Subject: Six-axis arm for our leased robot cells

Hello,

We lease guarded robot cells to technical colleges and small factories, and we repair them ourselves. We need a six-axis industrial arm, 2,000 a year. About 200 of them go out with a pneumatic training gun that mimics spot welding without current.

The arm carries 10 kg, centred 100 mm ahead of the tool flange, and reaches 1,100 mm from the base axis to the wrist centre. Our lesson programs fix these values for axes 1 to 6:
- speeds: 300, 225, 330, 360, 360 and 433 degrees/s
- ranges: ±170, -190 to 45, -120 to 156, ±185, ±120 and ±350 degrees (axis 2 reads -90 with the lower arm upright, axis 3 reads 0 stretched)

Repeatability should be ±0.05 mm. If power fails, the arm must hold its load in any pose.

It stands on four M10 studs on a 170 mm square. Tools fit ISO 9409-1-31.5-4-M5. Our cabinet brings one 42-way size 10B motor plug and one five-pin M12 data plug. Tools need four 4 mm air lines at 6 bar and eight 24 V signals at the forearm. Students snag loose cables, so the arm's own lines must not hang outside.

The gun should press with 5 to 15 N on 5 to 6 bar, open at least 20 mm, and clear a 25 mm upturned sheet edge standing 25 to 50 mm behind the spot.

Cells are indoors at 5 to 40 °C, with dust and some splashes. Two people with a small hoist swap an arm, so keep it under 65 kg with the gun. One technician with hand tools must be able to do routine adjustments with the arm bolted down.

We can pay €9,000 per arm without the cabinet. The maker is a light-metal foundry with a machine shop. Its metal moulds take castings up to 500 mm long, and its boring heads end at 100 mm.

Regards,
Head of Cell Operations

---

**1. What the stretched arm asks of each joint**

The worst holding case is the arm level and stretched. The load then hangs 560 + 515 + 90 + 100 = 1,265 mm from axis 2, which gives 10 × 9.81 × 1.265 = 124 N m. The links add about as much by estimate. For axes 4 and 5 the worst case is the load level with the axis and 190 mm off it; for axis 4 the wrist is then bent square.

| Axis | Holding, N m | Rated / peak, N m | Motor speed at full axis speed, rpm |
|---|---|---|---|
| A1 | 0 on a level table | 165 / 395 | 4,930 |
| A2 | about 250 | 280 / 459 | 4,540 |
| A3 | about 100 | 135 / 204 | 5,500 |
| A4 | about 20 | 33 / 66 | 6,000 |
| A5 | about 20 | 27 / 53 | 6,000 |
| A6 | 0 with the load on its axis | 18 / 53 | 5,770 |

The 1 kW motors of A1 and A2 end at 5,000 rpm, the others at 6,000. That caps the ratios. A2 runs at 120:1, because 160:1 would need about 6,040 rpm. Its motor rides on the link arm, which adds one turn to the ratio.

**2. Forks, so that each joint has a drive side and a cable side**

A one-sided shoulder is simpler to cast. But A1's 395 N m peak would then tilt A2's single bearing, and the harness would have to pass a reducer whose centre holds the motor shaft. I fork the column, the link arm and the wrist housing. The reducer sits in the left cheek, and a hollow steel trunnion with a thin ball bearing sits in the right. At A2 the two bearings are about 100 mm apart, so 395 N m becomes a pair of about 4 kN. The harness crosses on the right.

**3. Motors where there is room for them**

- A2's motor lies inside the link arm's hub, in line with its reducer.
- At the elbow, an in-line motor would add 120 mm to the left cheek. A3's motor therefore lies across the link arm, 165 mm below the elbow, and drives by a toothed belt. A5 does the same over 103.5 mm.
- A1 and A4 must let the harness through their centres. A slot beside the A1 reducer would have to sweep 340 degrees and leave almost no deck. Both axes get hollow reducers, with the motor alongside on a belt.

**4. Reducers for repeatability and tilt**

Strain wave units with built-in crossed roller bearings serve A2 to A6, as they have next to no backlash. A1 carries the whole arm on one bearing. It gets a cycloidal unit whose rollers allow 1,160 N m of tilt, against an estimated 710 N m with A1 and A2 at their peaks. A4 also stands on its unit's bearing alone. The payload tilts it by 98 N × 0.49 m = 48 N m, and the forearm adds about 14. It bears 187. That is at rest; the tilt with A1 and A3 at their peaks must still be worked out.

**5. Hollow aluminium castings**

Motors and reducers alone weigh 24 kg of the 65 allowed, so the links are aluminium A356. Milling the column from solid would start from a block of at least 208 × 250 × 251 mm, or 35 kg, for a link estimated at 9 kg with its fittings. Pressure die casting can't draw steel cores out of these closed rooms. Gravity die casting with sand cores can form them, and 2,000 a year pays for the moulds. The link arm is over 700 mm long, beyond the maker's metal moulds, so it is sand cast.

Walls are 8.5 mm in the column and link arm, 4.5 mm in the arm housing and forearm, and 4 mm in the wrist body. All castings part on their middle plane and have draft from there.

**6. Lines that twist inside the arm**

Wires and 4 mm hoses lie loose and greased round A1, A3 and A4, so that each twists by itself. A1 has 880 mm of free length, or 170 / 0.88 = 193 degrees per metre. A4 has 460 mm, or 402 degrees per metre. Acetal sleeves keep the harness off the spinning reducer shafts.

Three harnesses part at plugs under the right link cover and the right wrist cover, so a worn section is replaced alone. The cabinet brings one data plug for six encoders, so a position board behind the rear plate reads them all.

**7. Overruns**

A hardened pin in the column meets a soft steel dog in the base at 170.5 degrees. The drive's peak pushes it with 395 / 0.085 = 4.6 kN. It is meant to bend at 20 kN and be replaced, which is cheaper than a casting. Rubber buffers cushion A2, A3 and A5 just past their limits. Whether they stop the loaded arm from full speed is not worked out yet. A4 and A6 have no mechanical stop.

**8. A gun that pinches gently**

A bought lever clamp cylinder swings a copper hook against a fixed copper tip. Its piston pulls with 158 N on a 12 mm lever, which leaves 1.6 N m after friction. The hook tip is 153 mm from the pin, so it presses with about 10 N. Only 200 guns a year are made, so the frame is three laser-cut aluminium plates.

**Making**

- Six gravity die castings and one sand casting, machined and painted. Base, column and link arm seats of 108 to 200 mm are beyond the boring heads, so a 100 mm side cutter finishes them.
- Covers and shoulder caps: moulded PC-ABS. The link cover, wrist cover and shoulder cap each fit both sides, so one mould makes 4,000 of each a year.
- Motor plates, brackets and lids: laser-cut sheet, bent where needed.
- Trunnions, tool flange, stop dog and zeroing bushes: turned.
- Gaskets and elbow pads: die-cut. Wrist and shoulder buffers: moulded rubber.
- Bought: motors with brakes and encoders, reducers, belts, pulleys, bearings, sockets and air unions.
- For the arm's box: the prop is bought. The zeroing gauge is turned and the setting bar milled; both are still to be drawn.

**Assembly**

1. Lower the A1 reducer into the base. Raise its motor and belt from below.
2. Fit the stop dog, seal and sleeve, then screw on the column and lead the trunk harness up.
3. Slide in the link arm. Fit the trunnion from the right, the A2 reducer from the left, then the motor.
4. Add the arm housing with the A3 drive, then the A4 drive and the forearm tube.
5. Draw in the arm harness. Add the wrist housing, wrist body, A5 and A6 drives and tool flange.
6. Plug the wrist harness, tension the belts, zero the axes and close the covers.
7. Bolt the arm down and fit the gun.

**Service with the arm bolted down**

The A1 belt is plucked and its motor clamped through a hatch in the connector box's roof. A screw in the rear wall draws the belt tight. A4's belt has a window in the arm housing's side, and its clamp screws are behind the rear cover. A3 and A5 lie under the left covers. Slackening the belt of A3, A4 or A5 frees that axis from its brake, so a height-adjustable prop for 500 N comes in the arm's box, to carry forearm and tool first. Under the load of the level forearm it bears about 100 / 0.705 = 142 N.

**Check against the brief**

- Reach: met, 25 + 560 + √(515² + 25²) = 1,101 mm.
- Payload: met for holding on every axis, with A2 closest at about 250 of 280 N m. Gear life is a weak spot, see below.
- Speeds: met by ratio and motor speed, but not shown under load. Lifting the stretched arm at full speed asks A2's 1 kW motor for 250 × 3.93 / 0.72 = 1,360 W, and the same sum gives about 800 W for A3's 600 W motor and 175 W for the 150 W motors of A4 and A5. The short-time torque of all four at the speeds in the table must be checked. Cycle times with full load are to be tested.
- Ranges: met for the bare arm; the stops lie outside them. With the gun on they are missed, as its outside lines limit axes 5 and 6. How far is to be tested, and the cabinet must then hold both axes within that range. Do the gun lessons need the full ±120 and ±350 degrees? That would take longer lines and a rotary joint behind the gun, with their weight and cost. The model has neither.
- Repeatability: to be tested.
- Holding without power: met. A2's brake gives 3.8 × 121 = 460 N m against 250, A3's gives 200 against 100, and those of A4 and A5 give 50 against 20.
- Studs, tool face, plugs and air: met, with holes on a 170 mm square, four M5 on 31.5 mm, 42 and 5 pins, and four 4 mm unions.
- Signals: eight cores reach the forearm, but they enter by a third socket, an eight-pin M12, which the cabinet's two plugs don't feed. Can the cell bring a lead for it?
- No loose lines of the arm's own: met. Only the gun's lines hang outside.
- Gun: force met, 8.5 N at 5 bar and 10.5 N at 6 bar. Opening met, about 25 mm. Sheet edge met, with 33 mm free.
- Dust and splashes, 5 to 40 °C: to be tested. The air plate on the forearm lies on a die-cut rubber gasket, as bare metal faces would let splashes in beside the hoses.
- Mass: met, 55.5 kg with the gun. Lifting points for the hoist must still be added to the model.
- Routine adjustment: met for the belts, with the forearm propped. Zeroing stays open until its gauge, and a setting bar for axis 6, are drawn; both will come in the box with the prop.
- Price: not costed; the sum against €9,000 is due before release. Cast links, shared covers, catalogue motors and the bought gun drive serve it.

**Weak spots, all still open**

- A2's 250 N m is above the estimated 178 N m at which its gear reaches nominal life. The 156 mm shoulder barrel takes no larger unit, so much work at full stretch shortens that life. A3's 100 N m is likewise above its gear's 87. Both lives must be worked out for the lesson programs; if they fall short, the joints must grow for larger units.
- A new A1 belt or motor goes in from below, so the arm must be unbolted. Do you count that as routine? If so, the base needs a way in from above.
- The stop dog should take 20 kN × 17 mm = 340 J. The stretched, loaded arm at full speed carries about 370 J (27 kg m² at 5.24 rad/s). This needs a crash test. The sum already falls short, and the drive adds 395 × 17 / 85 = 79 J while the dog bends. A longer dog in a larger, deeper pocket must still bend at 20 kN, to spare the castings, but over 30 mm: 600 J against 370 + 4.6 × 30 = 508 J. Its length and steel are still to be worked out, as its shank must pass the 21 mm between the A1 reducer's flange and the deck's wall. The base must be checked for its longer lever. Until then a safe stop from full speed is missed. The model that follows still has the short dog, which holds up its release.
- The harness twist at A4 is high and needs a life test. An overrun there is caught by software only and can tear the harness, so a stop that allows the full 370 degrees must be added.

design.py (build123d, millimetres) builds the pieces and their assembly, and ends with product, the parts list, where each made piece names the folder of its shop programs. Its other words: bodies: what moves as one, the first standing still; joins: how the copies of a body hold; joints: a tree, each at 0 in the pose drawn; stops: copies that meet at the end of a range; couples: gears, screws, belts and cables; order: each copy with the way it comes from, and how far; show: about six seconds of the product at work; stands: false if it is held, hung or bolted down; mounted: what a wall, door or bench holds; yearly: how many are made in a year; spec: the ratings, loads, sizes and flows of such a product; drives: what moves each axis; tools: tool points with their payload; harnesses: wires and cables with their ends, holds and runs, cut to length. Part 1 of 4:

FILE: design.py
"""Six-axis industrial arm, 1101 reach, 10 kg payload, carrying a teaching model of a spot-welding gun.

Each link has its own frame: X forward along the arm, Y to the robot's left, Z up. The drives of
the forked joints lie in the left cheeks, the harness in the right ones.
"""
import math
from collections import defaultdict, namedtuple
from contextlib import contextmanager
from functools import cache

from build123d import *


# ---- axes
SHOULDER_X, SHOULDER_Z = 25, 400
LINK_LENGTH = 560
ELBOW_OFFSET = 25
FOREARM_LENGTH = 515
WRIST_LENGTH = 90
POSE = dict(A1=26, A2=-90, A3=117, A4=55, A5=49, A6=-35)  # as the controller reads them
LIMITS = dict(A1=(-170, 170), A2=(-190, 45), A3=(-120, 156), A4=(-185, 185), A5=(-120, 120), A6=(-350, 350))
AXIS = (0, 0)
A2_AT, A3_AT, A4_AT = (SHOULDER_X, SHOULDER_Z), (0, LINK_LENGTH), (0, ELBOW_OFFSET)

# ---- castings: all part on y = 0
STOCK, PRINT = 2, 8  # left on faces that are machined; a core stands out of its opening
LEAD_IN = 0.5
FORK_PLAY = 3  # from the cored cheek of a fork to the link that turns in it
PITCH = {3: 0.5, 4: 0.7, 5: 0.8, 6: 1, 8: 1, 10: 1.5, 12: 1}  # M8 and M12 are the fine threads of unions and sockets
CLEAR = {3: 3.4, 4: 4.5, 5: 5.5, 6: 6.6, 10: 11}
TAP_DRILL = {d: round(d - p, 1) for d, p in PITCH.items()}

# ---- base
DRUM_R, DRUM_TOP, BASE_WALL, BASE_FLOOR = 104, 225, 14, 18
FOOT_HEIGHT, FOOT_CORNER, FOOT_BOLTS = 20, 21, 170
BOX_BACK, BOX_HALF, BOX_WALL = -220, 74, 7  # connector box, length
BOX_BACK_T, HATCH_RIM_T = 13, 11  # its rear wall and the rim of its hatch keep the lids' threads blind
FOOT_STUDS, SCALLOP_D = [(x * FOOT_BOLTS / 2, y * FOOT_BOLTS / 2) for x in (1, -1) for y in (-1, 1)], 29  # the box gives way to a socket on the rear nuts
BOX_SIDE = [(-40, -30, 10), (-40, 180, 10), (-125, 150, 40), (-260, 138, 10), (-260, -30, 10)]  # circles (x, z, r) that the outline runs round

# ---- rotating column
COLUMN_FOOT, COLUMN_WALL = 227, 8.5
BARREL_R, BARREL_HALF = 78, 125
CHEEK_LEFT, CHEEK_RIGHT = 50.5, -59  # inner faces of the fork
SADDLE_Z, SADDLE_T, SADDLE_CORNER = 285, 7.5, 4  # floor of the slot under the hub
SCOOPS, SCOOP_DISH = [(76, 297, -24), (-122, 326, -50)], 250  # the hollows of front and back, at the middle; seen from above they curve forward with this radius
COLUMN_SIDE = [(135, 205, 20), SCOOPS[0], (*A2_AT, BARREL_R), SCOOPS[1], (-150, 235, 20), (-150, 190, 20)]
COLUMN_ROWS = [  # z, half width, rear x, front x, fullness
    (225, 104, -104, 104, 2), (245, 104, -104, 104, 2), (270, 107, -105, 112, 2.1), (296, 114, -108, 129, 2.4),
    (322, 121.5, -114, 150, 3), (350, 125, -122, 170, 4.2), (400, 125, -125, 175, 5), (485, 125, -125, 175, 5)]
SADDLE_SIDE = [(-190, SADDLE_Z + 5, 5), (190, SADDLE_Z + 5, 5), (190, 520, 5), (-190, 520, 5)]
BLISTER_AT, BLISTER_R = (98, 0, 221), 21  # the A1 mark is sunk in it
PAD_Z, PAD_Y, PAD_HOLES = 277, 115, 24  # oval pads for a dress pack
PAD_SCREWS = [(-PAD_HOLES / 2, PAD_Z), (PAD_HOLES / 2, PAD_Z)]
SIDE_SCREWS, SIDE_SCREW_Y = [(-2, 247), (15, 247)], 102  # two small threads under the left pad, closed by screws

# ---- link arm
LINK_WALL, LINK_DRAFT = 8.5, 2
NECK_HALF, NECK_CORNER = 46.5, 13
FORK_HALF, FORK_GAP = 98, 64
LINK_SIDE = [(0, 0, BARREL_R), (339, 215, -300), (340, 360, -300), (*A3_AT, 67.5), (920, 150, 1000)]
FLARE = (-15, 404, 63, 36)  # x, z and radius of the flare under the covers, and its fall to the neck
TROUGH_SIDE = [(-160, 373, 5), (-3, 434, -20), (94, 277, 5), (160, 700, 5), (-160, 700, 5)]
TROUGH_CORNER = 24  # clears the folded arm housing's lower edges
HUB_LEFT, HUB_RIGHT = CHEEK_LEFT - FORK_PLAY, CHEEK_RIGHT + FORK_PLAY
HUB_COLLAR = 151

# ---- arm housing
ARM_WALL = 4.5
ARM_BACK, ARM_NOSE, ARM_HALF = -50, 211.5, FORK_GAP - FORK_PLAY
ARM_PAD = [(122, 74, 3), (121, 79, 3), (51, 82, 3), (50, 74, 3)]  # raised pad on top
ARM_RIDGE, ARM_BOSS, ARM_BOSS_Y = [(73, 0), (83, 0)], (25, 63), 58  # on the left side: the ridge of the A3 notch, and a plugged thread for a further load
ARM_ROWS = [  # x, half width, bottom z, top z, fullness below and above
    (ARM_BACK - STOCK, 55, -39, 76, (5, 4)), (-30, 57, -56, 79, (6, 4)), (0, 58, -63, 80, (6, 4)), (30, 58, -56, 80, (6, 4)), (62, 57.5, -39, 80, (7, 4)),
    (100, 57, -30, 80, (11, 4)), (150, 57, -29, 80, (11, 4)), (186, 54, -28, 78.5, (5.5, 3.6)), (208, 52, -27, 77, 2), (ARM_NOSE + STOCK, 52, -27, 77, 2)]

# ---- forearm tube and wrist housing, from the wrist centre
TUBE_WALL = 4.5
TUBE_BACK, TUBE_FRONT = ARM_NOSE + 1 - FOREARM_LENGTH, -150
TUBE_ROWS = [(TUBE_BACK - STOCK, 52, -52, 52, 2), (-300, 52, -52, 52, 2.05), (-286, 52, -50, 50, 4.5), (-220, 51, -47.5, 47.5, 5), (TUBE_FRONT + STOCK, 50, -44.5, 44.5, 5)]
WRIST_HALF, WRIST_GAP, THROAT_X = 66, 40, -75
WRIST_SIDE = [(0, 0, 46), (-170, 35, 10), (-170, -35, 10)]
WRIST_FLARE_ROWS = [(TUBE_FRONT - STOCK, 49, -44, 44, 5), (-143, 60, -46.5, 46.5, 5), (-133, 72, -49, 49, 5), (-105, 84, -54, 54, 5), (50, 90, -60, 60, 5)]

# ---- wrist body
BODY_WALL = 4
BODY_HALF, BODY_FRONT, BODY_HUBS = WRIST_GAP - FORK_PLAY, 70, {1: 64, -1: 58}
BODY_LUGS, BODY_LUG_X = [(33, 33), (33, -33)], 66  # two lugs on the left corners; the upper one carries the A6 mark, the lower one a thread for a dress pack
BODY_ROWS = [(-66, 22, -22, 22, 3.5), (-62, 27, -27, 27, 4), (-50, 31, -31, 31, 4), (-25, 35, -36, 36, 4), (10, 35.5, -40, 40, 4), (48, 36, -42, 42, 4),
             (57, 37.5, -42.5, 42.5, 3.4), (67, 43, -43, 43, 2), (BODY_FRONT + STOCK, 43, -43, 43, 2)]


def ring(at, pcd, angles, start=0.0):
    """Points on a pitch circle: so many, evenly spaced from start, or at the angles listed."""
    turns = [start + 360 * k / angles for k in range(angles)] if isinstance(angles, int) else angles
    return [(at[0] + pcd / 2 * math.cos(math.radians(a)), at[1] + pcd / 2 * math.sin(math.radians(a))) for a in turns]


def corners(at, a, b, *r):
    """The corners of a rectangle a x b, anticlockwise; with r, as circles."""
    return [(at[0] + i * a / 2, at[1] + j * b / 2, *r) for i, j in ((1, -1), (1, 1), (-1, 1), (-1, -1))]


def grown(circles, by):
    return [(x, y, r + by) for x, y, r in circles]


def turned(points, at, toward):
    """Points or circles moved to at, with their first axis along the unit vector toward."""
    c, s = toward
    return [(at[0] + c * p[0] - s * p[1], at[1] + s * p[0] + c * p[1], *p[2:]) for p in points]


# ---- servo motors with brake and encoder, from the flange face
# socket: radius and depth of the mouths, and the way they look; centre: the DIN 332 thread in the shaft's end, and its depth
Motor = namedtuple("Motor", "name square corner flange pilot pcd screw angles shaft shaft_l key stator brake_d brake encoder_d encoder socket plug centre grams")
MOTORS = {
    80: Motor("AC servo motor 80 frame, 230 V 1 kW, 3.2 N m, 5000 rpm, with spring brake 3.8 N m and multi-turn encoder",
              80, 104, 8, 70, 90, 6, (45, 135, 225, 315), 19, 35, 6, 72, 68, 33, 50, 20, (42, 113, (0, 0, 1)), "Mini-Fit 2x3", (6, 14), (1750, 780, 560, 110)),
    60: Motor("AC servo motor 60 frame, 230 V 600 W, 1.9 N m, 6000 rpm, with spring brake 2 N m and multi-turn encoder",
              60, 79, 7, 50, 70, 5, (45, 135, 225, 315), 14, 30, 5, 76, 56, 27, 44, 17, (28, 111, (1, 0, 0)), "Micro-Fit 2x3", (5, 12), (1080, 420, 330, 70)),
    40: Motor("AC servo motor 40 frame, 230 V 100 W, 0.32 N m, 6000 rpm, with spring brake 0.35 N m and multi-turn encoder",
              40, 52, 5, 30, 46, 4, (135, 315), 8, 25, 3, 56, 38, 27, 36, 17, (22, 43, (1, 0, 0)), "Micro-Fit 2x3", (3, 9), (310, 100, 150, 40))}
MOTORS["40L"] = MOTORS[40]._replace(name="AC servo motor 40 frame, 230 V 150 W, 0.48 N m, 6000 rpm, with spring brake 0.5 N m and multi-turn encoder",
                                    stator=68, socket=(21, 103, (1, 0, 0)), grams=(385, 125, 150, 40))
POWER_SOCKET_Y, SIGNAL_SOCKET_Y = -5, 8
KEY_TOP = {8: 5.2, 14: 9, 19: 12}  # from the axis, DIN 6885 keys

# ---- reducer units, from the output face backwards; catalogue gear sets in flanges drilled to order
# A1 is cycloidal, for its roller bearings: they allow 1160 N m of tilt, and A1 and A2 at their peaks together ask 710. The others are strain wave units.
# A5 is built up from a flat size 20 set (70 x 14, twelve M3 on 62), a crossed roller bearing 30 x 55 x 10 behind a seal of 3, and an input cover of 7.
Gear = namedtuple("Gear", "kind size ratio od flange pcd count screw body back out_d out_pcd out_angles out_screw pin shaft bore end grams")
half_steps = lambda n: tuple(360 * (k + 0.5) / n for k in range(n))
GEARS = dict(
    A1=Gear("hollow", 140, 69, 150, (3, 25), 135, 12, 6, 118, 66, 108, 72, half_steps(12), 5, 5, 44, 36, 73, (3500, 1950, 550)),
    A2=Gear("hat", 32, 120, 138, (16, 26.5), 127, half_steps(12), 5, 116, 57.5, 110, 100, tuple(q + a for q in (0, 90, 180, 270) for a in (-22, -9, 9, 22)), 5, 5, 34, 19, 57, (1950, 950, 300)),
    A3=Gear("shaft", 25, 100, 107, (14, 23), 96, 12, 4, 86, 39, 68, 50, half_steps(12), 4, 4, 14, 0, 53, (960, 400, 160)),
    A4=Gear("hollow", 20, 50, 95, (3, 19), 84, 12, 3, 74, 44.5, 68, 46, half_steps(8), 4, 4, 26, 21, 50.5, (938, 276, 150)),
    A5=Gear("shaft", 20, 100, 70, (16, 34), 62, 12, 3, 55, 34, 44, 31, (25, 65, 105, 145, 215, 255, 295, 335), 4, 3, 8, 0, 47.5, (410, 160, 80)),
    A6=Gear("cup", 17, 80, 81, (2, 9), 71, half_steps(8), 3, 63, 29, 55, 47, half_steps(8), 3, 3, 16, 8, 27, (420, 170, 60)))
CYCLOIDAL = ("A1",)
INPUTS = {axis: f"{axis} eccentric shaft" if axis in CYCLOIDAL else f"{axis} wave generator" for axis in GEARS}
# A4 stands on the unit's bearing alone: its outer ring is the whole flange, and bears a tilting moment of 187 N m
FLANGE_HEADS = dict(A1=9.2, A2=26.5, A3=23, A4=6.2, A5=30.5, A6=5.2)  # from the output face to under the flange screws' heads, which are sunk but at A2 and A3
INPUT_END = dict(A1=(54, 45, 4), A4=(34, 27.5, 3))  # collar, bolt circle and thread on the hollow shafts
PILOT = 2  # an output enters its link so far
DOWEL_SLOT = 0.6  # a link is centred once; the dowel that sets its angle stands in a radial slot
A2_SPIGOT = 4  # that of A2 is centred by a spigot in the bored hole that also centres the motor

# ---- round-tooth belts: pitch, teeth, teeth of the motor's and the reducer's pulley, width
Belt = namedtuple("Belt", "pitch teeth driver driven width")
BELTS = dict(A1=Belt(5, 75, 28, 40, 15), A3=Belt(5, 90, 24, 24, 9), A4=Belt(3, 58, 22, 44, 9), A5=Belt(3, 91, 22, 22, 9))
GROOVES = {5: (0.57, 3.3, 0.55, 0.55), 3: (0.38, 2.1, 0.2, 0.3)}  # HTD: pitch line over the teeth, groove diameter, its centre under the teeth, tip radius
PULLEY_RECESS, PULLEY_RIM = 3, 1.75
HOLLOW_PULLEY = dict(A1=15, A4=8)  # thickness under the screws


def pitch_r(belt, teeth):
    return teeth * belt.pitch / math.tau


def span(belt):
    """The distance between a belt's two shafts."""
    r1, r2, c = pitch_r(belt, belt.driver), pitch_r(belt, belt.driven), belt.pitch * belt.teeth / 2
    for _ in range(20):
        a = math.asin((r1 - r2) / c)
        c = (belt.pitch * belt.teeth - r1 * (math.pi + 2 * a) - r2 * (math.pi - 2 * a)) / (2 * math.cos(a))
    return c


# ---- where the drives sit
A1_OUT, A2_OUT, A3_OUT, A4_OUT, A5_OUT, A6_OUT = 235, HUB_LEFT - PILOT, ARM_HALF - PILOT, ARM_NOSE + 1 + PILOT, 30, 79
A1_SEAT, A4_SEAT = A1_OUT - GEARS["A1"].flange[1], A4_OUT - GEARS["A4"].flange[1]
A2_SEAT, A3_SEAT, A5_SEAT = A2_OUT + GEARS["A2"].flange[0], A3_OUT + GEARS["A3"].flange[0], A5_OUT + GEARS["A5"].flange[0]
A1_HEADS, A2_HEADS, A3_HEADS, A4_HEADS, A5_HEADS = A1_OUT + 11, A2_OUT - 10, A3_OUT - 8, TUBE_BACK + PILOT + 10, A5_OUT - 5.5  # under the output screws
DECK_Z = 196
A2_TIP = A2_HEADS + MOTORS[80].shaft_l
# A1: the motor's plate hangs under two ledges on four screws, which a hatch in the box's roof lays open; a screw in the rear wall draws it back by its tab
A1_MOTOR, A1_LEDGE, A1_LEDGE_T, A1_PLATE_T = (-span(BELTS["A1"]), 0), 144, 11, 6
A1_PLATE, A1_POSTS = corners(AXIS, 100, 92, 8), [(49, -35), (-49, -35)]
A1_CLAMPS, A1_CLAMP_HOLE = corners((-37, 0), 20, 92), 11  # 2.5 of travel each way
A1_TAB, A1_TAB_SIZE, A1_DRAW = -72, (20, 26), (0, 155)  # its back from the motor, its width and height; the draw screw's place (y, z)
A3_WAY = (math.sin(math.radians(5.3)), math.cos(math.radians(5.3)))  # from the motor to the elbow
A3_MOTOR, A3_LEDGE, A3_PLATE_T = turned([(-span(BELTS["A3"]), 0)], A3_AT, A3_WAY)[0], 82, 5
A3_PLATE, A3_SLOTS = [(0, 0, 40.5), (26, -35, 6), (26, 35, 6)], corners((11, 0), 20, 71.5)
A3_MOTOR_ROOM, A3_MOTOR_ROOM_HALF = corners(AXIS, 30, 30, 19.5), 54  # cored under the trough, so that the motor's corners are free over the plate's travel
# A4: the motor's bracket lies on three spot faces square to the axis, so that it can't pitch; a screw draws it along y by its tab
A4_WAY = ring(AXIS, 2, 1, 137)[0]
A4_MOTOR, A4_FACE, A4_BRACKET_T = turned([(-span(BELTS["A4"]), 0)], A4_AT, A4_WAY)[0], 143, 4
A4_CLAMPS, A4_LEDGE, A4_LEDGE_T = [(38.5, 26), (33, 53), (-4, -13)], A4_FACE + A4_BRACKET_T, 9
A4_WEBS = [(56, 26), (46, 65), (-4, -28)]  # where the three bosses meet the wall
A4_TRAVEL = (-2.5, 1.5)  # of the bracket in its slots: 1.8 less between the shafts to 1.1 more
A4_TAB, A4_TAB_SIZE, A4_DRAW, A4_WALL = 38, (10, 19), (133, 40), 42  # the tab's back, its width and height; the draw screw's place (x, z), and the face of its boss
A5_MOTOR, A5_LEDGE, A5_PLATE_T, A5_FLOOR = (-span(BELTS["A5"]), 0), 52, 4, 50
A5_PLATE, A5_SLOTS = corners((1, 0), 24, 42, 10), corners((2, 0), 18, 53)
SLOT_TRAVEL = 2
A6_FLANGE_T, A6_FLANGE_PCD = 7, 55
A6_TIP, A6_WEB = MOTORS[40].shaft_l - GEARS["A6"].back - A6_FLANGE_T, 2.2  # an end screw draws the wave generator's web onto the shaft's tip

# ---- trunnions and their sealed bearings: bore, outside, width; the cheek's seat, flange, bolt circle, screws, cable bore
Trunnion = namedtuple("Trunnion", "d od width link seat flange flange_d pcd angles bore")
TRUNNIONS = dict(
    A2=Trunnion(120, 136, 8, HUB_RIGHT, -66, 6, 138, 129, (263.8, 276.2, 330, 30, 90, 150, 210), 113),
    A3=Trunnion(60, 78, 10, -ARM_HALF, -72, 4, 84, 72, (270, 330, 30, 90, 150, 210), 51),
    A5=Trunnion(40, 52, 7, -BODY_HALF, -46, 4, 60, 50, (180, 270, 0, 90), 33))
TRUNNION_PLAY = 0.2  # over H7 in the cheek: each trunnion centres itself in its bearing before it is screwed tight
EARTH_TURN = 297  # the column's earth stud, on the A2 trunnion's bolt circle
COLUMN_EARTH = ring(A2_AT, TRUNNIONS["A2"].pcd, 1, EARTH_TURN)[0]
SLEEVES = dict(A1=(34, 30, 54, 96, 11), A4=(20, 18, 33, 64, 10))  # outside, bore, collar, length behind and before the output face
SLEEVE_COLLAR, SLEEVE_RECESS, SLEEVE_DRAFT, SLEEVE_PLAY, SLEEVE_ROOT = 2.85, 3, 0.55, 0.06, 0.8
SEAL_D, SEAL_Z = 200, 221  # A1 seal

# A1: the column's hardened pin meets the head of the base's soft one at 170.5 degrees. That one stands between two buffers and bears the drive's
# peak torque; hit hard it bends into a buffer at 20 kN, takes 340 J over 17 mm, and is then replaced. At full speed and load about 449 J arrive, so a longer one is still to be designed.
STOP_R, STOP_PIN, STOP_SEAT = 85, 14, 35
STOP_SHANK, STOP_FREE, STOP_BUFFER = 20, 22, (20, 8, 20)  # the soft pin, its length in the pocket; a buffer's outside, bore and height
STOP_FLOOR, STOP_PLACES = A1_SEAT - STOP_FREE, ring(AXIS, 2 * STOP_R, (-13.2, 0, 13.2))
# A2: a block of 90 Shore A stands under the hub, in the middle of the slot. The link arm meets one side of its roof 0.7 degrees past each limit;
# its apron lies flush in the saddle, and shuts the window over the A1 screws.
SHOULDER_ROOF, SHOULDER_BLOCK, SHOULDER_WALL = (57, 101.7), (-38, 34), 7  # the ways that the roof's sides look; the block's back and front
SHOULDER_CELL_D, SHOULDER_CELL_PITCH = 8, 13  # cored from below
SHOULDER_CELLS = [(sum(SHOULDER_BLOCK) / 2 + i * SHOULDER_CELL_PITCH, j * SHOULDER_CELL_PITCH) for i in range(-2, 3) for j in range(-3, 4) if abs(i) + abs(j) < 5]
APRON, APRON_SEAT, APRON_SCREWS, SADDLE_WINDOW = corners(AXIS, 32, 28, 32), SADDLE_Z - 3.5, corners(AXIS, 84, 42), 83
# A3: pads of the same rubber, glued into cored pockets, are met 0.5 to 0.6 degrees past the limits, and squeezed by half before metal meets: middle of the face (x, z) and the way it looks
BUFFER_PAD, BUFFER_T, ELBOW_BUFFERS = corners(AXIS, 14, 30, 5), 6, [((36, 403.5), 26), ((-50, 434.5), 118.5)]
# A5: a wedge hangs into a recess of the throat, and meets the wrist body's flank at 120.5 degrees
WEDGE_SEAT, WEDGE_FLOOR, WEDGE_TOP = 41, 26, 49
WEDGE_HEAD, WEDGE_LEG, WEDGE_SCREWS = corners((-78, 0), 26, 20, 5), corners((-70, 0), 10, 20, 5), [(-87, -9), (-87, 9)]
WEDGE_FACE = [(-66.5, WEDGE_FLOOR), (-66.5, 28), (-72.7, 38.5), (-76.5, WEDGE_SEAT), (-77, WEDGE_TOP)]

# ---- holds and earth screws of the harness
# a bracket's foot has two screws; reach and tip are measured from them to the upright's back and to the end of a stepped bracket's tab
Bracket = namedtuple("Bracket", "t width screw pitch foot reach height tip", defaults=(0,))
BRACKETS = dict(Stepped=Bracket(2, 12, 4, 14, 9, 13, 14, 36), Tube=Bracket(2, 12, 4, 14, 9, 31, 30))
TIE_NOTCH = (7, 5, 1.5)  # from the tip, wide, deep
CLIPS, CLIP_WALL, CLIP_FOOT = {15: (12, 5), 13: (12, 5), 6: (9, 4), 5: (9, 4)}, 2, 1.2  # rubber-lined clips by their bore: width and screw
POSTS = {3: (5.5, 5), 4: (7, 5), 5: (8, 6), 6: (10, 16)}  # hexagon standoffs by their thread: across flats, and the stud's length
BASE_POST, HUB_POST, ARM_POST, ARM_POST_AT, ARM_EARTH = 80, 110, 45, (-11, 11.5), (8, -8)
FORK_PAD_Y, FORK_BRACKET, LINK_EARTH = -77, (0, 470), (22, 470)
BRIDGE_AT, BRIDGE_EYE, BRIDGE_BAR = (28, 285), corners(AXIS, 2, 6, 4), (6, 8)  # a tie bridge, cast on the neck's front wall
TUBE_WAY, TUBE_LEDGE = ring(AXIS, 2, 1, 27)[0], TUBE_FRONT - 4.5
TUBE_BRACKET = turned([(-38, 0)], AXIS, TUBE_WAY)[0]
WRIST_POST, WRIST_POST_AT, WRIST_LEDGE = 28, (-11, 0), -27  # a plate inside the wrist body carries a post, which reaches out through the trunnion
POST_PLATE_SCREWS, POST_PLATE_HEADS, POST_PLATE_T = [(-35, 7), (-35, -7)], -32.5, 3
POST_PLATE = [*[(*at, 4) for at in POST_PLATE_SCREWS], (-25, -8.5, -4), (*WRIST_POST_AT, 4.5), (-25, 8.5, -4)]
CHEEK_CLIP, CHEEK_EARTH = ((-58, 15), -62), ((-50, -24), -49)  # bosses in the right cheek of the wrist: place and face

# ---- covers: outline, height at the rim and the crown, width of the crown's slope, edge radius, screw seat
Cover = namedtuple("Cover", "side rim height slope edge seat screws")
COVER_WALL, WELL_D = 2.5, 6.2
GASKET_T, GASKET_GAP, SPACER_D = 2, 1.35, 5.2  # a spacer under each screw lets the foam be squeezed by a third
FLAT_T, FLAT_GAP = 1.5, 1.2  # the rubber under the metal lids is squeezed by a fifth
LINK_COVER = Cover([(0, 0, 63.7), (-span(BELTS["A3"]), 0, 52)], 14, 19, 40, 11, 6,
                   [(57.7, 0), (-211, 0), *[(x, side * z) for x, z in ((3, 57.6), (-62, 53.4), (-127, 48.8)) for side in (1, -1)]])
WRIST_COVER = Cover([(0, 0, 44.2), (-112, 20.5, 23), (-112, -20.5, 23)], 10, 14.5, 20, 5, 4,
                    [(39.2, 0), *[(x, side * z) for x, z in ((24, 31), (-28, 38.6), (-74, 38.4), (-120, 36.4)) for side in (1, -1)]])
LINK_RIM, WRIST_RIM = 9.9, 8.7  # sealing faces round the windows
ARM_COVER_ROWS = [(-70, 46, -25, 62, 3.8), (-66, 50.5, -30, 67.5, 4), (-60, 53.3, -35, 72.5, (4.6, 4)), (ARM_BACK, 55, -40, 76, (5, 4))]
ARM_COVER_SCREWS, ARM_COVER_SEAT = corners((0, 18), 44, 92), 5
CAP_D, CAP_HEIGHT, CAP_SEAT, CAP_PCD, CAP_POST = 138.6, 8.3, 4, 127, 45  # shoulder caps; the left one lets the reducer in
CAP_TURNS = {1: -30, -1: 45}  # of the first screw on the left, and on the right
CAP_WALL, CAP_RING, CAP_CORD, CAP_GLAND, CAP_STEP = 3.2, 134, 2, 135.8, 2.7  # an O-ring on the step is squeezed by a fifth
CAP_JACKS = ring(AXIS, CAP_PCD, 2, 45)  # two of the screw holes are tapped M4: screws run into them bear on the posts and lift the cap off its seal
CAP_LEAD, SEAL_LEAD_ANGLE = 3.5, 20  # the mouth leads the O-ring in, ISO 3601-2
LID_T = 1.5
BELT_AT, BELT_FACE, BELT_WINDOW, BELT_LAP = (137, 25), -57, corners(AXIS, 62, 24, 11), 8  # the A4 belt is laid on, tensioned and plucked through this window
HATCH_AT, HATCH_Z, HATCH_WINDOW, HATCH_LAP = (-147, 0), 191, corners(AXIS, 48, 104, 6), 9  # the A1 belt is plucked and clamped through it
HATCH, HATCH_SCREWS = grown(HATCH_WINDOW, HATCH_LAP), [*corners(AXIS, 44, 125), *corners(AXIS, 69, 50)]
BELT_LID, BELT_SCREWS = grown(BELT_WINDOW, BELT_LAP), corners(AXIS, 56, 54)
FLOOR_WINDOW, FLOOR_LAP, FLOOR_T, FLOOR_RECESS = corners((-59, 0), 218, 100, 11), 10, 3, 8  # the screws' heads stay 1.3 off the table even on an unsqueezed gasket
FLOOR_SCREWS = [(x, y) for x in (-161, -93, -25, 43) for y in (-66, 66)] + [(-184, 0), (66, 0)]

# ---- connector plate, places as (y, z)
PANEL_AT, PANEL_T, PANEL_X = (0, 79), 5, BOX_BACK - FLAT_GAP
PANEL, PANEL_WINDOW = corners(PANEL_AT, 126, 122, 10), corners(PANEL_AT, 110, 106, 7)
PANEL_SCREWS = [(y, z) for y in (-67, 67) for z in (16, 79, 142)]
X30_AT, X30_CUT, X30_SCREWS = (-15, 46), (60, 35, 2), (83, 32)  # size 10B heavy-duty housing
X31_AT, X32_AT, PANEL_EARTHS, LOCK_WASHER_T = (48, 66), (48, 36), [(30, 78), (16, 78)], 0.5
PANEL_UNIONS = [(-44 + 15 * k, 80) for k in range(4)]
BOARD_AT, BOARD_SIZE, BOARD_HOLES, BOARD_T, BOARD_POST = (0, 113), (118, 48), (110, 40), 1.6, 10
BOARD_CORNER = 4  # clears the corners of the base's cored window
BOARD_SOCKETS = {line: (14 * k - 42, -16) for k, line in enumerate((*POSE, "X31"))}

# ---- outlets on the forearm, places as (x, z)
OUTLET_Y, AIR_AT, AIR_PLATE_T, M12_AT = 52, (-201, 7), 4, (-170, 28)
AIR_PLATE, AIR_WINDOW, AIR_PORTS, AIR_SCREWS = [(0, -9, 16), (0, 9, 16)], corners(AXIS, 13, 13, 5.5), corners(AXIS, 13, 13), [(0, -20), (0, 20)]
WRIST_SCREWS, WRIST_PINS, WRIST_HEADS = corners(AXIS, 46, 62), [(-39, 0), (39, 0)], TUBE_FRONT + 10  # reached through plugged holes in the throat

# ---- zeroing: when the controller reads 0, -90, 90, 0, 0, 0, the pin of a gauge that is screwed into a bush drops into a vee on the next link.
# At A6 the gear's ring lies between them
MARK_D, MARK_DEPTH, MARK_HEAD, MARK_BORE, MARK_THREAD, MARK_LUG_R, NOTCH_DEPTH = 5, 9, (7, 5), 2.5, (4, 4), 5, 1
Mark = namedtuple("Mark", "link aim way gap")  # aim: the middle of the vee's mouth; way: from there along the bush; gap: to the bush's nose
lean = lambda angle: (math.sin(math.radians(angle)), math.cos(math.radians(angle)))
RIDGE_GAP = FORK_PLAY + 0.2  # from a cheek to the cast ridge that carries its vee
MARKS = dict(A1=Mark("column", (DRUM_R - 2, 0, DRUM_TOP), (lean(30)[0], 0, lean(30)[1]), 2.7),
             A2=Mark("column", (SHOULDER_X, CHEEK_RIGHT + RIDGE_GAP, SHOULDER_Z + BARREL_R + 5), (0, -1, 0), 1.7),
             A3=Mark("link", (ARM_RIDGE[0][0], FORK_GAP - RIDGE_GAP, LINK_LENGTH), (0, 1, 0), 1.7),
             A4=Mark("arm", (ARM_NOSE + 1, -56, ELBOW_OFFSET), (-lean(25)[1], -lean(25)[0], 0), 2.2),
             A5=Mark("forearm", (47.5, WRIST_GAP - RIDGE_GAP, -17), (0, 1, 0), 1.7),
             A6=Mark("wrist", (BODY_LUG_X - MARK_DEPTH, *BODY_LUGS[0]), (1, 0, 0), 0))
A2_VEE, A3_VEE, A5_VEE = ([(x * f, z * f) for f in (0.95, 1.05)] for x, z in ((0, MARKS["A2"].aim[2] - SHOULDER_Z), ARM_RIDGE[0], MARKS["A5"].aim[::2]))  # each lies along a radius

# ---- tool flange, ISO 9409-1-31.5-4-M5
FLANGE_D, FLANGE_PCD, FLANGE_BORE, FLANGE_BORE_DEPTH, FLANGE_PIN, FLANGE_COLLAR, FLANGE_SPIGOT = 40, 31.5, 20, 6, 5, 5, 20
FLANGE_SUNK = 3  # the screws' heads leave the pilot free for its 6 mm
LOAD_CENTRE = 100  # of the rated payload, ahead of the face

# ---- welding gun, from the flange face
GUN_T, GUN_LENGTH, GUN_FLOOR, GUN_TOP, GUN_LOW, GUN_WALL, GUN_WALL_LENGTH = 8, 274, -22, 18, -18, 28, 106
GUN_ARM_SCREWS = [(GUN_T / 2, 0), (GUN_T / 2, 21), (30, GUN_WALL + GUN_T / 2), (95, GUN_WALL + GUN_T / 2)]
WALL_SCREW, EDGE_TAP_DEPTH = (GUN_T / 2, 9), 9
ELECTRODE_X, ELECTRODE_Z, ELECTRODE_D, ELECTRODE_LENGTH, ELECTRODE_TAP, ELECTRODE_LIFT = 252, 14, 6, 20, 11, 2.4  # it stands on the nut that holds its screw in the arm
TIP_D, TIP_LEAN = 3, 20  # the hook comes down aslant, and the fixed tip's cone is as steep
# A lever clamp cylinder swings the hook. Its piston, bore 20 on a rod of 8, pulls the rocker's tail with 158 N at 6 bar: 1.9 N m on the lever of 12,
# and 1.6 after friction. The tips meet before its stroke ends, so they take the whole 10 N.
CYLINDER_X, CYLINDER_LOW, CYLINDER_AXIS, CYLINDER_PORTS = (40, 106), 0, (GUN_FLOOR + GUN_TOP) / 2, [(48, 22), (60, 7)]
CYLINDER_SCREWS = [(72, CYLINDER_AXIS + way * 12) for way in (1, -1)]
CYLINDER_GROOVES, CYLINDER_CAP = [(CYLINDER_AXIS + way * 15.5, CYLINDER_LOW + 1.5) for way in (1, -1)], (24, 2)  # on the far side and at the back
NOSE_X, NOSE_SLOT, NOSE_BEVEL = 82, 14, 3
GUN_LEVER, GUN_PIN, GUN_SWING = 12, 4, 10
GUN_PIVOT, ROCKER_T, ROCKER_HUB, ROCKER_TAIL, ROCKER_NOSE, FINGER_T = (98, CYLINDER_AXIS + GUN_LEVER), 10, 10, 4, 125, 7
HOOK_D, HOOK_START, HOOK_RISE, HOOK_KNEE, HOOK_SLOPE, HOOK_BENDS = 7, (108, 10), 45, 152, 65, (10, 26, 46)  # with the gun shut
HOOK_FLAT, HOOK_FLAT_T, HOOK_FLAT_WIDTH, HOOK_RUNOUT = 18, 0.4 * HOOK_D, 1.96 * HOOK_D, 1.2 * HOOK_D  # its root is hammered flat, and screwed under the finger
HOOK_SCREWS, FINGER_FACE = [(x, ELECTRODE_Z) for x in (113, 121)], HOOK_START[1] + HOOK_FLAT_T / 2
SWITCH_AT, SPARE_PORTS = (56, -10), (2, 3)

# ---- small bought parts
DOWELS = {3: 8, 4: 12, 5: 14, STOP_PIN: 50}  # lengths
NUTS = {3: (5.5, 2.4), 4: (7, 3.2)}  # across flats and height
WASHERS = {"Foot washer": (10.5, 20, 2), "Lock washer": (4.3, 8, LOCK_WASHER_T), "Washer M4": (4.3, 9, 0.8), "Thick washer": (6.4, 17, 3), "Sealing washer": (4.2, 8, 1)}  # bore, outside, thickness
SET_SCREWS = {8: (3, 3), 14: (4, 6), 19: (4, 6)}  # by the pulley's bore
UNION_TOP, UNION_BACK, X30_BACK, M12_BACK = 14.5, 12, 8, 9
STUD_TOP, STUD_LENGTH = 32, 45  # the rest is in the table
M12_PINS, DATA_PINS = [*ring(AXIS, 5.5, 7), AXIS], [*ring(AXIS, 5, 4, 45), AXIS]
X30_PINS = [(6 * (k // 6 - 3), 4.5 * (k % 6 - 2.5)) for k in range(42)]
M12_EXIT, VALVE_PORT = (32, 40), (22, 7)  # reach and height
ON_FLOOR = (Align.CENTER, Align.CENTER, Align.MIN)

# ================================================================ what is machined on the castings
# side: the way the tool comes from; at and points: the other two coordinates; top and floor: levels along that axis
Flat = namedtuple("Flat", "what side level a b")
Bore = namedtuple("Bore", "what side at d top floor hole fit lead", defaults=(0, False, 0))  # hole: what is free inside it; lead: the length of a taper for a seal
Pocket = namedtuple("Pocket", "what side circles top floor band")
Holes = namedtuple("Holes", "what side points d top floor kind")  # drill, flat, ream and tap (through), socket (reamed, blind), well (drilled, blind) or blind (tapped)
Vee = namedtuple("Vee", "what side start end top floor")
Slant = namedtuple("Slant", "what at way d depth kind side", defaults=(None,))  # a hole that a jig leads, from a point against any way


def outward(side):
    return 1 if side[0] == "+" else -1


def gear_seat(axis, side, at, level, through, kind="tap"):
    gear = GEARS[axis]
    deep = level + math.copysign(2 * gear.screw + 1, through - level) if kind == "blind" else through
    return [Bore(f"{axis} reducer bore", side, at, gear.body, level, through, gear.body - 2 * STOCK, True),
            Holes(f"{axis} reducer screws", side, ring(at, gear.pcd, gear.count), gear.screw, level, deep, kind)]


def output_seat(axis, side, level, heads, hole=0):
    gear, way = GEARS[axis], 1 if side[0] == "+" else -1
    return [Bore(f"{axis} output pilot", side, AXIS, gear.out_d, level + way * PILOT, level, hole, True),
            Holes(f"{axis} output screws", side, ring(AXIS, gear.out_pcd, gear.out_angles), CLEAR[gear.out_screw], level, heads - way * STOCK, "drill"),
            Holes(f"{axis} dowel", side, ring(AXIS, gear.out_pcd, 1), gear.pin, level, heads - way * STOCK, "ream")]


def trunnion_seat(axis, at):
    t = TRUNNIONS[axis]
    return [Bore(f"{axis} trunnion bore", "-Y", at, t.d + TRUNNION_PLAY, t.seat, t.link, t.d - 2 * STOCK, True),
            Holes(f"{axis} trunnion screws", "-Y", ring(at, t.pcd, t.angles), 4, t.seat, t.link - 1, "tap")]


def mark_plane(axis):
    """Under the head of a zero mark, in its link's frame."""
    _, aim, way, gap = MARKS[axis]
    return Plane(Vector(aim) + Vector(way) * (gap + MARK_DEPTH), z_dir=way)


def mark_seat(axis):
    plane, gap = mark_plane(axis), MARKS[axis].gap
    return Slant("zero mark", plane.origin, plane.z_dir, MARK_D, MARK_DEPTH + gap + 0.5, "ream" if gap else "socket")


def zero_notch(side, start, end, level):
    return Vee("zero notch", side, start, end, level, level - outward(side) * NOTCH_DEPTH)


def foot_screws(kind, at=AXIS, toward=(1, 0)):
    return turned([(0, way * BRACKETS[kind].pitch / 2) for way in (1, -1)], at, toward)


def bearing_seat(axis):
    t = TRUNNIONS[axis]
    return Bore(f"{axis} bearing seat", "-Y", AXIS, t.od - 0.02, t.link, t.link + t.width, t.od - 5, True)  # N7, as the aluminium grows when warm


LINK_WINDOW = turned(LINK_COVER.side, A3_AT, A3_WAY)
LINK_COVER_SCREWS = turned(LINK_COVER.screws, A3_AT, A3_WAY)
FORK_PAD = [(FORK_BRACKET[0] - 7, FORK_BRACKET[1], 9), (*LINK_EARTH, 9)]
SIDES = (("+Y", 1), ("-Y", -1))
EAST, NORTH, SOUTH = (1, 0), (0, 1), (0, -1)

BASE_CUTS = [
    Flat("mounting face", "-Z", 0, (BOX_BACK - 4, DRUM_R + 4), (-DRUM_R, DRUM_R)),
    Pocket("floor plate recess", "-Z", grown(FLOOR_WINDOW, FLOOR_LAP + 0.5), 0, FLOOR_RECESS, 14),
    Holes("floor plate screws", "-Z", FLOOR_SCREWS, 4, FLOOR_RECESS, FLOOR_RECESS + 7, "blind"),
    Holes("foot bolts", "-Z", FOOT_STUDS, CLEAR[10], -STOCK, FOOT_HEIGHT + 3, "drill"),
    Holes("locating pins", "-Z", [(96, -63), (-63, 95)], 6, -STOCK, FOOT_HEIGHT + 3, "ream"),
    Pocket("motor ledge", "-Z", corners((A1_MOTOR[0] - 22, 0), 44, 56, 32), A1_LEDGE - STOCK, A1_LEDGE, 22),
    Pocket("hatch seat", "+Z", turned(grown(HATCH, 2), HATCH_AT, EAST), HATCH_Z + STOCK, HATCH_Z, 14),
    Holes("hatch screws", "+Z", turned(HATCH_SCREWS, HATCH_AT, EAST), 3, HATCH_Z, HATCH_Z - 6.5, "blind"),
    Holes("clamp seats", "+Z", turned(A1_CLAMPS, A1_MOTOR, EAST), 22, A1_LEDGE + A1_LEDGE_T + STOCK, A1_LEDGE + A1_LEDGE_T, "flat"),
    Holes("clamp screws", "+Z", turned(A1_CLAMPS, A1_MOTOR, EAST), A1_CLAMP_HOLE, A1_LEDGE + A1_LEDGE_T, A1_LEDGE - STOCK, "drill"),
    Holes("washer seats", "+Z", FOOT_STUDS, 21, FOOT_HEIGHT + 2 * STOCK, FOOT_HEIGHT, "flat"),
    Flat("rim", "+Z", DRUM_TOP, (-DRUM_R, DRUM_R), (-DRUM_R, DRUM_R)),
    Bore("deck", "+Z", AXIS, 192, DRUM_TOP, A1_SEAT, 110),
    Bore("seal seat", "+Z", AXIS, SEAL_D, DRUM_TOP, SEAL_Z, 192, True),
    *gear_seat("A1", "+Z", AXIS, A1_SEAT, DECK_Z - 1),
    Pocket("stop pocket", "+Z", [(*at, STOP_SHANK / 2 + 0.2) for at in STOP_PLACES], A1_SEAT, STOP_FLOOR, 13),
    Holes("stop dog", "+Z", [(STOP_R, 0)], STOP_SHANK, DRUM_TOP, STOP_FLOOR - STOP_SEAT, "flat"),
    zero_notch("+Z", (SEAL_D / 2 - 2, 0), (DRUM_R + 2, 0), DRUM_TOP),
    *[Pocket("connector face", side, [(BOX_BACK - 13, way * BOX_HALF, 13) for _, way in SIDES], top, floor, 13)  # side-milled, half from above and half from below
      for side, top, floor in (("+Z", 165, PANEL_AT[1]), ("-Z", 0, PANEL_AT[1] + 1))],
    Holes("connector plate screws", "-X", PANEL_SCREWS, 4, BOX_BACK, BOX_BACK + 8, "blind"),
    Holes("draw screw", "-X", [A1_DRAW], CLEAR[4], BOX_BACK, BOX_BACK + BOX_BACK_T + 1, "drill")]

COLUMN_CUTS = [
    Flat("foot", "-Z", COLUMN_FOOT, (-DRUM_R - 3, BLISTER_AT[0] + BLISTER_R + 3), (-DRUM_R - 3, DRUM_R + 3)),
    Bore("reducer clearance", "-Z", AXIS, GEARS["A1"].od + 2, COLUMN_FOOT, A1_OUT - PILOT, 30),
    *output_seat("A1", "-Z", A1_OUT, A1_HEADS, 30),
    Bore("sleeve collar", "-Z", AXIS, SLEEVES["A1"][2] + 2, A1_OUT, A1_OUT + SLEEVE_RECESS, 30),  # with room for the stub of its gate
    Bore("sleeve bore", "-Z", AXIS, SLEEVES["A1"][0], A1_OUT + SLEEVE_RECESS, A1_HEADS + 3, 30, True),
    Holes("stop pin", "-Z", [(-STOP_R, 0)], STOP_PIN - 0.02, COLUMN_FOOT, COLUMN_FOOT + STOP_SEAT + 1, "socket"),
    Slant("zero mark", mark_plane("A1").offset(MARK_HEAD[1] + 2).origin, mark_plane("A1").z_dir, MARK_HEAD[0] + 0.2, MARK_HEAD[1] + 2, "well"),
    mark_seat("A1"),
    mark_seat("A2"),
    Bore("screw seat", "+Z", AXIS, 81, A1_HEADS + STOCK, A1_HEADS, 30),
    Pocket("apron seat", "+Z", grown(APRON, 0.5), SADDLE_Z + 1, APRON_SEAT, 10),
    Holes("apron screws", "+Z", APRON_SCREWS, 3, APRON_SEAT, APRON_SEAT - 6, "blind"),
    Bore("A2 reducer seat", "+Y", A2_AT, CAP_D + 0.4, BARREL_HALF, A2_SEAT, 112, lead=CAP_LEAD),
    *gear_seat("A2", "+Y", A2_AT, A2_SEAT, HUB_LEFT),
    Holes("side screw seats", "+Y", SIDE_SCREWS, 7, DRUM_R + 1, SIDE_SCREW_Y, "flat"),
    Holes("side screws", "+Y", SIDE_SCREWS, 3, SIDE_SCREW_Y, SIDE_SCREW_Y - 9, "tap"),
    Bore("A2 trunnion seat", "-Y", A2_AT, CAP_D + 0.4, -BARREL_HALF, TRUNNIONS["A2"].seat, 116, lead=CAP_LEAD),
    *trunnion_seat("A2", A2_AT),
    Holes("earth stud", "-Y", [COLUMN_EARTH], 4, TRUNNIONS["A2"].seat, CHEEK_RIGHT, "tap"),
    *[Holes("dress pack pad", side, PAD_SCREWS, 5, way * PAD_Y, way * (PAD_Y - 19), "tap") for side, way in SIDES]]

LINK_CUTS = [
    *[Flat("cover face", side, way * FORK_HALF, (-76, 70), (330, 630)) for side, way in SIDES],
    *[Holes("cover screws", side, LINK_COVER_SCREWS, 3, way * FORK_HALF, way * (FORK_HALF - 6.5), "blind") for side, way in SIDES],
    Bore("hub face", "+Y", AXIS, 126, HUB_LEFT + STOCK, HUB_LEFT, 66),
    Bore("A2 output seat", "+Y", AXIS, GEARS["A2"].out_d + 1, HUB_LEFT, A2_OUT, 66),
    *output_seat("A2", "+Y", A2_OUT, A2_HEADS)[1:],
    Holes("A2 motor screws", "+Y", ring(AXIS, MOTORS[80].pcd, MOTORS[80].angles), 6, A2_OUT, A2_HEADS - STOCK, "tap"),
    Bore("A3 reducer seat", "+Y", A3_AT, GEARS["A3"].od + 1, FORK_HALF, A3_SEAT, 82),
    *gear_seat("A3", "+Y", A3_AT, A3_SEAT, ARM_HALF),
    Pocket("A3 motor ledge", "+Y", turned([(-0.5, 0, 41.3), (28, -35, 6.5), (28, 35, 6.5)], A3_MOTOR, A3_WAY), A3_LEDGE + STOCK, A3_LEDGE, 12),
    Holes("A3 motor plate screws", "+Y", turned(A3_SLOTS, A3_MOTOR, A3_WAY), 4, A3_LEDGE, A3_LEDGE - 9, "tap"),
    Bore("hub face", "-Y", AXIS, HUB_COLLAR + 4, HUB_RIGHT - STOCK, HUB_RIGHT, 131),
    bearing_seat("A2"),
    Bore("A2 motor seat", "-Y", AXIS, 112, A2_HEADS - STOCK, A2_HEADS, 66),
    Bore("A2 pilot", "-Y", AXIS, MOTORS[80].pilot, A2_HEADS, HUB_LEFT + 3, 66, True),
    Bore("A3 trunnion seat", "-Y", A3_AT, 88, TRUNNIONS["A3"].seat - STOCK, TRUNNIONS["A3"].seat, 56),
    *trunnion_seat("A3", A3_AT),
    Pocket("bracket pad", "-Y", grown(FORK_PAD, 2), FORK_PAD_Y - STOCK, FORK_PAD_Y, 13),
    Holes("bracket and earth screws", "-Y", [*foot_screws("Stepped", FORK_BRACKET, SOUTH), LINK_EARTH], 4, FORK_PAD_Y, FORK_PAD_Y + 8.5, "blind"),
    zero_notch("-Y", *A2_VEE, MARKS["A2"].aim[1]),
    mark_seat("A3")]

ARM_CUTS = [
    *[Flat("elbow face", side, way * ARM_HALF, (-49, 49), (-49, 49)) for side, way in SIDES],
    *output_seat("A3", "+Y", A3_OUT, A3_HEADS),
    Holes("cable post", "+Y", [ARM_POST_AT], 5, A3_OUT, A3_HEADS - STOCK, "tap"),
    Holes("earth screw", "+Y", [ARM_EARTH], 4, A3_OUT, A3_HEADS - STOCK, "tap"),
    zero_notch("+Y", *A3_VEE, MARKS["A3"].aim[1]),
    Holes("load thread", "+Y", [ARM_BOSS], 5, ARM_BOSS_Y, ARM_BOSS_Y - 17, "tap"),
    bearing_seat("A3"),
    Pocket("belt lid seat", "-Y", turned(grown(BELT_LID, 1.5), BELT_AT, EAST), BELT_FACE - STOCK, BELT_FACE, 12),
    Holes("belt lid screws", "-Y", turned(BELT_SCREWS, BELT_AT, EAST), 3, BELT_FACE, BELT_FACE + 6.5, "blind"),
    Holes("draw screw", "-Y", [A4_DRAW], 4, A4_WALL, A4_WALL + 9, "blind"),
    Bore("A3 screw seat", "-Y", AXIS, 70, A3_HEADS - STOCK, A3_HEADS),
    mark_seat("A4"),
    Flat("nose", "+X", ARM_NOSE, (-66, 54), (-29, 79)),
    Bore("A4 reducer seat", "+X", A4_AT, GEARS["A4"].od + 1, ARM_NOSE, A4_SEAT, 70),
    *gear_seat("A4", "+X", A4_AT, A4_SEAT, A4_SEAT - 11),
    Holes("A4 bracket seats", "-X", A4_CLAMPS, 20, A4_LEDGE - STOCK, A4_LEDGE, "flat"),
    Holes("A4 bracket screws", "-X", A4_CLAMPS, 4, A4_LEDGE, A4_LEDGE + A4_LEDGE_T, "tap"),
    Flat("cover face", "-X", ARM_BACK, (-57, 57), (-44, 78)),
    Holes("cover screws", "-X", ARM_COVER_SCREWS, 3, ARM_BACK, ARM_BACK + 7, "blind")]

TUBE_CUTS = [
    Flat("rear face", "-X", TUBE_BACK, (-62, 54), (-54, 54)),
    *output_seat("A4", "-X", TUBE_BACK + PILOT, A4_HEADS),
    Bore("sleeve collar", "-X", AXIS, SLEEVES["A4"][2] + 0.4, TUBE_BACK + PILOT, TUBE_BACK + PILOT + SLEEVE_RECESS),
    Holes("sleeve bore", "-X", [AXIS], SLEEVES["A4"][0], TUBE_BACK + PILOT + SLEEVE_RECESS, A4_HEADS + STOCK, "ream"),
    zero_notch("-X", (-53, 0), (-62, 0), TUBE_BACK),
    Flat("front face", "+X", TUBE_FRONT, (-52, 52), (-47, 47)),
    Holes("sleeve mouth", "+X", [AXIS], 44, A4_HEADS + STOCK, A4_HEADS, "flat"),
    Holes("A4 screw seats", "+X", ring(AXIS, GEARS["A4"].out_pcd, GEARS["A4"].out_angles), 14, A4_HEADS + STOCK, A4_HEADS, "flat"),
    Holes("wrist screws", "+X", WRIST_SCREWS, 5, TUBE_FRONT, TUBE_FRONT - 11, "tap"),
    Holes("wrist dowels", "+X", WRIST_PINS, 5, TUBE_FRONT, TUBE_FRONT - 11, "ream"),
    Pocket("bracket recess", "+X", turned(corners((3, 0), 6, 14, 5.2), TUBE_BRACKET, TUBE_WAY), TUBE_FRONT, TUBE_LEDGE, 9),
    Holes("bracket screws", "+X", foot_screws("Tube", TUBE_BRACKET, TUBE_WAY), 4, TUBE_LEDGE, TUBE_FRONT - 11, "tap"),
    Pocket("outlet pads", "+Y", corners((-189, 10), 46, 44, 11), OUTLET_Y + STOCK, OUTLET_Y, 35),
    Pocket("hose window", "+Y", turned(AIR_WINDOW, AIR_AT, EAST), OUTLET_Y, OUTLET_Y - 8, 12),
    Holes("air plate screws", "+Y", turned(AIR_SCREWS, AIR_AT, EAST), 3, OUTLET_Y, OUTLET_Y - 8, "tap"),
    Holes("signal socket", "+Y", [M12_AT], 12, OUTLET_Y, OUTLET_Y - 12, "tap")]

WRIST_CUTS = [
    *[Flat("cover face", side, way * WRIST_HALF, (-145, 47), (-47, 47)) for side, way in SIDES],
    *[Holes("cover screws", side, WRIST_COVER.screws, 3, way * WRIST_HALF, way * (WRIST_HALF - 6.5), "blind") for side, way in SIDES],
    Bore("A5 reducer seat", "+Y", AXIS, GEARS["A5"].od + 1.4, WRIST_HALF, A5_SEAT, 51),
    *gear_seat("A5", "+Y", AXIS, A5_SEAT, BODY_HALF),
    Pocket("A5 motor ledge", "+Y", corners((A5_MOTOR[0] + 1.5, 0), 26, 42, 10.5), WRIST_HALF, A5_LEDGE, 12),
    Holes("A5 motor plate screws", "+Y", turned(A5_SLOTS, A5_MOTOR, EAST), 3, A5_LEDGE, A5_LEDGE - 10, "tap"),
    Bore("A5 trunnion seat", "-Y", AXIS, 63, TRUNNIONS["A5"].seat - STOCK, TRUNNIONS["A5"].seat, 36),
    *trunnion_seat("A5", AXIS),
    Flat("rear face", "-X", TUBE_FRONT, (-56, 56), (-47, 47)),
    Holes("wrist screws", "-X", WRIST_SCREWS, CLEAR[5], TUBE_FRONT, WRIST_HEADS + 1, "drill"),
    Holes("wrist dowel", "-X", WRIST_PINS[:1], 5, TUBE_FRONT, WRIST_HEADS + 1, "ream"),
    Pocket("wrist dowel slot", "-X", turned([(way * DOWEL_SLOT / 2, 0, 2.51) for _, way in SIDES], WRIST_PINS[1], EAST), TUBE_FRONT, TUBE_FRONT + DOWELS[5] / 2 + 1, 0),
    Holes("driver holes and screw seats", "+X", WRIST_SCREWS, 10, THROAT_X, WRIST_HEADS, "flat"),
    *[cut for what, (at, face), kind in (("clip", CHEEK_CLIP, "blind"), ("earth", CHEEK_EARTH, "tap")) for cut in (
        Holes(f"{what} seat", "-Y", [at], 14, face - STOCK, face, "flat"), Holes(f"{what} screw", "-Y", [at], 4, face, face + 9, kind))],
    mark_seat("A5"),
    *[cut for side, way in (("+Z", 1), ("-Z", -1)) for cut in (
        Pocket("buffer seat", side, grown(WEDGE_HEAD, 0.2), way * 46, way * WEDGE_SEAT, 16),
        Pocket("buffer recess", side, grown(WEDGE_LEG, 0.2), way * WEDGE_SEAT, way * WEDGE_FLOOR, 11),
        Holes("buffer screws", side, WEDGE_SCREWS, 4, way * WEDGE_SEAT, way * (WEDGE_SEAT - 9), "tap"))]]

BODY_CUTS = [
    *[Bore("wrist face", side, AXIS, BODY_HUBS[way] + 4, way * (BODY_HALF + STOCK), way * BODY_HALF) for side, way in SIDES],
    Bore("reducer clearance", "+Y", AXIS, GEARS["A5"].body + 2, BODY_HALF, A5_OUT + PILOT),
    *output_seat("A5", "+Y", A5_OUT, A5_HEADS),
    zero_notch("+Y", *A5_VEE, MARKS["A5"].aim[1]),
    bearing_seat("A5"),
    Holes("bracket screw seats", "-Y", POST_PLATE_SCREWS, 6.5, -BODY_HALF, POST_PLATE_HEADS, "flat"),
    Holes("bracket screws", "-Y", POST_PLATE_SCREWS, CLEAR[3], POST_PLATE_HEADS, WRIST_LEDGE + 0.5, "drill"),
    Holes("A5 screw seat", "-Y", [AXIS], 41, A5_HEADS - STOCK, A5_HEADS, "flat"),
    Flat("front face", "+X", BODY_FRONT, (-45, 45), (-45, 45)),
    *gear_seat("A6", "+X", AXIS, BODY_FRONT, 41, "blind"),
    Holes("dress pack thread", "+X", [BODY_LUGS[1]], 3, BODY_LUG_X, BODY_LUG_X - 6, "blind"),
    mark_seat("A6")]

FLANGE_BACK = A6_OUT - WRIST_LENGTH
FLANGE_CUTS = [
    Holes("tool screws", "+Z", ring(AXIS, FLANGE_PCD, 4, 45), 5, 0, FLANGE_BACK, "tap"),
    Holes("tool dowel", "+Z", ring(AXIS, FLANGE_PCD, 1), FLANGE_PIN, 0, FLANGE_BACK - 0.5, "ream"),
    *[Holes(what, "+Z", ring(AXIS, GEARS["A6"].out_pcd, angles), d, FLANGE_BACK + FLANGE_COLLAR, FLANGE_BACK + left, kind) for what, angles, d, left, kind in (
        ("output screw seats", GEARS["A6"].out_angles, 6, FLANGE_COLLAR - FLANGE_SUNK, "flat"), ("output screws", GEARS["A6"].out_angles, CLEAR[3], 0, "drill"),
        ("output dowel", 1, GEARS["A6"].pin, -0.5, "ream"))]]


# ================================================================ shaping helpers
def outline(circles, inset=0.0, y=0.0):
    """The closed line in the plane at y that runs anticlockwise round circles (x, z, r); a negative radius is a hollow bend."""
    ring = [(x, z, max(r - inset, 0.3) if r > 0 else r - inset) for x, z, r in circles]
    normals = [math.atan2(b[1] - a[1], b[0] - a[0]) - math.acos((a[2] - b[2]) / math.dist(a[:2], b[:2])) for a, b in zip(ring, ring[1:] + ring[:1])]
    on = lambda c, turn: Vector(c[0] + c[2] * math.cos(turn), y, c[1] + c[2] * math.sin(turn))
    edges = []
    for k, circle in enumerate(ring):
        come, go = normals[k - 1], normals[k]
        swing = (go - come) % math.tau if circle[2] > 0 else -((come - go) % math.tau)
        edges.append(Edge.make_three_point_arc(on(circle, come), on(circle, come + swing / 2), on(circle, go)))
        edges.append(Edge.make_line(on(circle, go), on(ring[(k + 1) % len(ring)], go)))
    return Wire(edges)


def tiers(circles, *levels):
    """A solid along Y through an outline at levels (y, inset)."""
    return Solid.make_loft([outline(circles, inset, y) for y, inset in levels], ruled=True)


def prism(circles, y0, y1, inset=0.0):
    return Solid.extrude(Face(outline(circles, inset, y0)), (0, y1 - y0, 0))


def drafted(circles, half, draft, inset=0.0):
    """An outline drawn out to both sides of the parting, with draft."""
    lean = inset + half * math.tan(math.radians(draft))
    return tiers(circles, (-half, lean), (0, inset), (half, lean))


def section(along, at, half, low, high, n_low, n_high, draft):
    """A full oval across the X or Z axis: n is 2 for an ellipse, 6 nearly square. Its halves lean away from the parting."""
    points = []
    for k in range(25):
        c, s = math.cos(k * math.pi / 24), math.sin(k * math.pi / 24)
        n = n_high if c > 0 else n_low
        reach = (abs(c) ** n + abs(s) ** n) ** (-1 / n)
        y = half * reach * s
        v = (low + high) / 2 + ((high - low) / 2 - y * math.tan(math.radians(draft)) * min(n - 2, 1)) * reach * c
        points.append((at, y, v) if along == "X" else (v, y, at))
    right = [(x, -y, z) for x, y, z in points[::-1]]
    if not draft:
        return Wire([Edge.make_spline(points[:-1] + right[:-1], periodic=True, parameters=list(range(49)))])
    return Wire([Edge.make_spline(side, parameters=list(range(25))) for side in (points, right)])


def flowing(rows, along="X", wall=0.0, draft=1.5, step=6):
    """A smooth solid through rows (place, half width, low, high, fullness), resampled on curves that never overshoot them."""
    rows = [(at, half - wall, low + wall, high - wall, *(n if isinstance(n, tuple) else (n, n))) for at, half, low, high, n in rows]
    rates = [[(v - u) / (b[0] - a[0]) for u, v in zip(a, b)] for a, b in zip(rows, rows[1:])]
    slopes = [rates[0], *([2 * p * q / (p + q) if p * q > 0 else 0 for p, q in zip(a, b)] for a, b in zip(rates, rates[1:])), rates[-1]]
    count, wires = round((rows[-1][0] - rows[0][0]) / step), []
    for i in range(count + 1):
        at = rows[0][0] + (rows[-1][0] - rows[0][0]) * i / count
        k = max(j for j in range(len(rows) - 1) if rows[j][0] <= at)
        h = rows[k + 1][0] - rows[k][0]
        t = (at - rows[k][0]) / h
        sizes = [(1 + 2 * t) * (1 - t) ** 2 * a + t * (1 - t) ** 2 * h * p + t * t * (3 - 2 * t) * b + t * t * (t - 1) * h * q
                 for a, b, p, q in zip(rows[k], rows[k + 1], slopes[k], slopes[k + 1])]
        wires.append(section(along, *sizes, draft))
    return Solid.make_loft(wires)


def point(axis, at, level):
    """The point at level along an axis ("X", "+Y", ...); at gives the other two coordinates, in order."""
    place = list(at)
    place.insert("XYZ".index(axis[-1]), level)
    return Vector(*place)


def boss(axis, at, d, start, end, draft=0.0):
    """A round boss along an axis, d across at its end and wider by the draft at its start."""
    a, b = point(axis, at, start), point(axis, at, end)
    plane, length = Plane(a, z_dir=b - a), abs(end - start)
    if draft:
        return Solid.make_cone(d / 2 + length * math.tan(math.radians(draft)), d / 2, length, plane)
    return Solid.make_cylinder(d / 2, length, plane)


def block(xs, ys, zs):
    return Solid.make_box(xs[1] - xs[0], ys[1] - ys[0], zs[1] - zs[0], Plane((xs[0], ys[0], zs[0])))
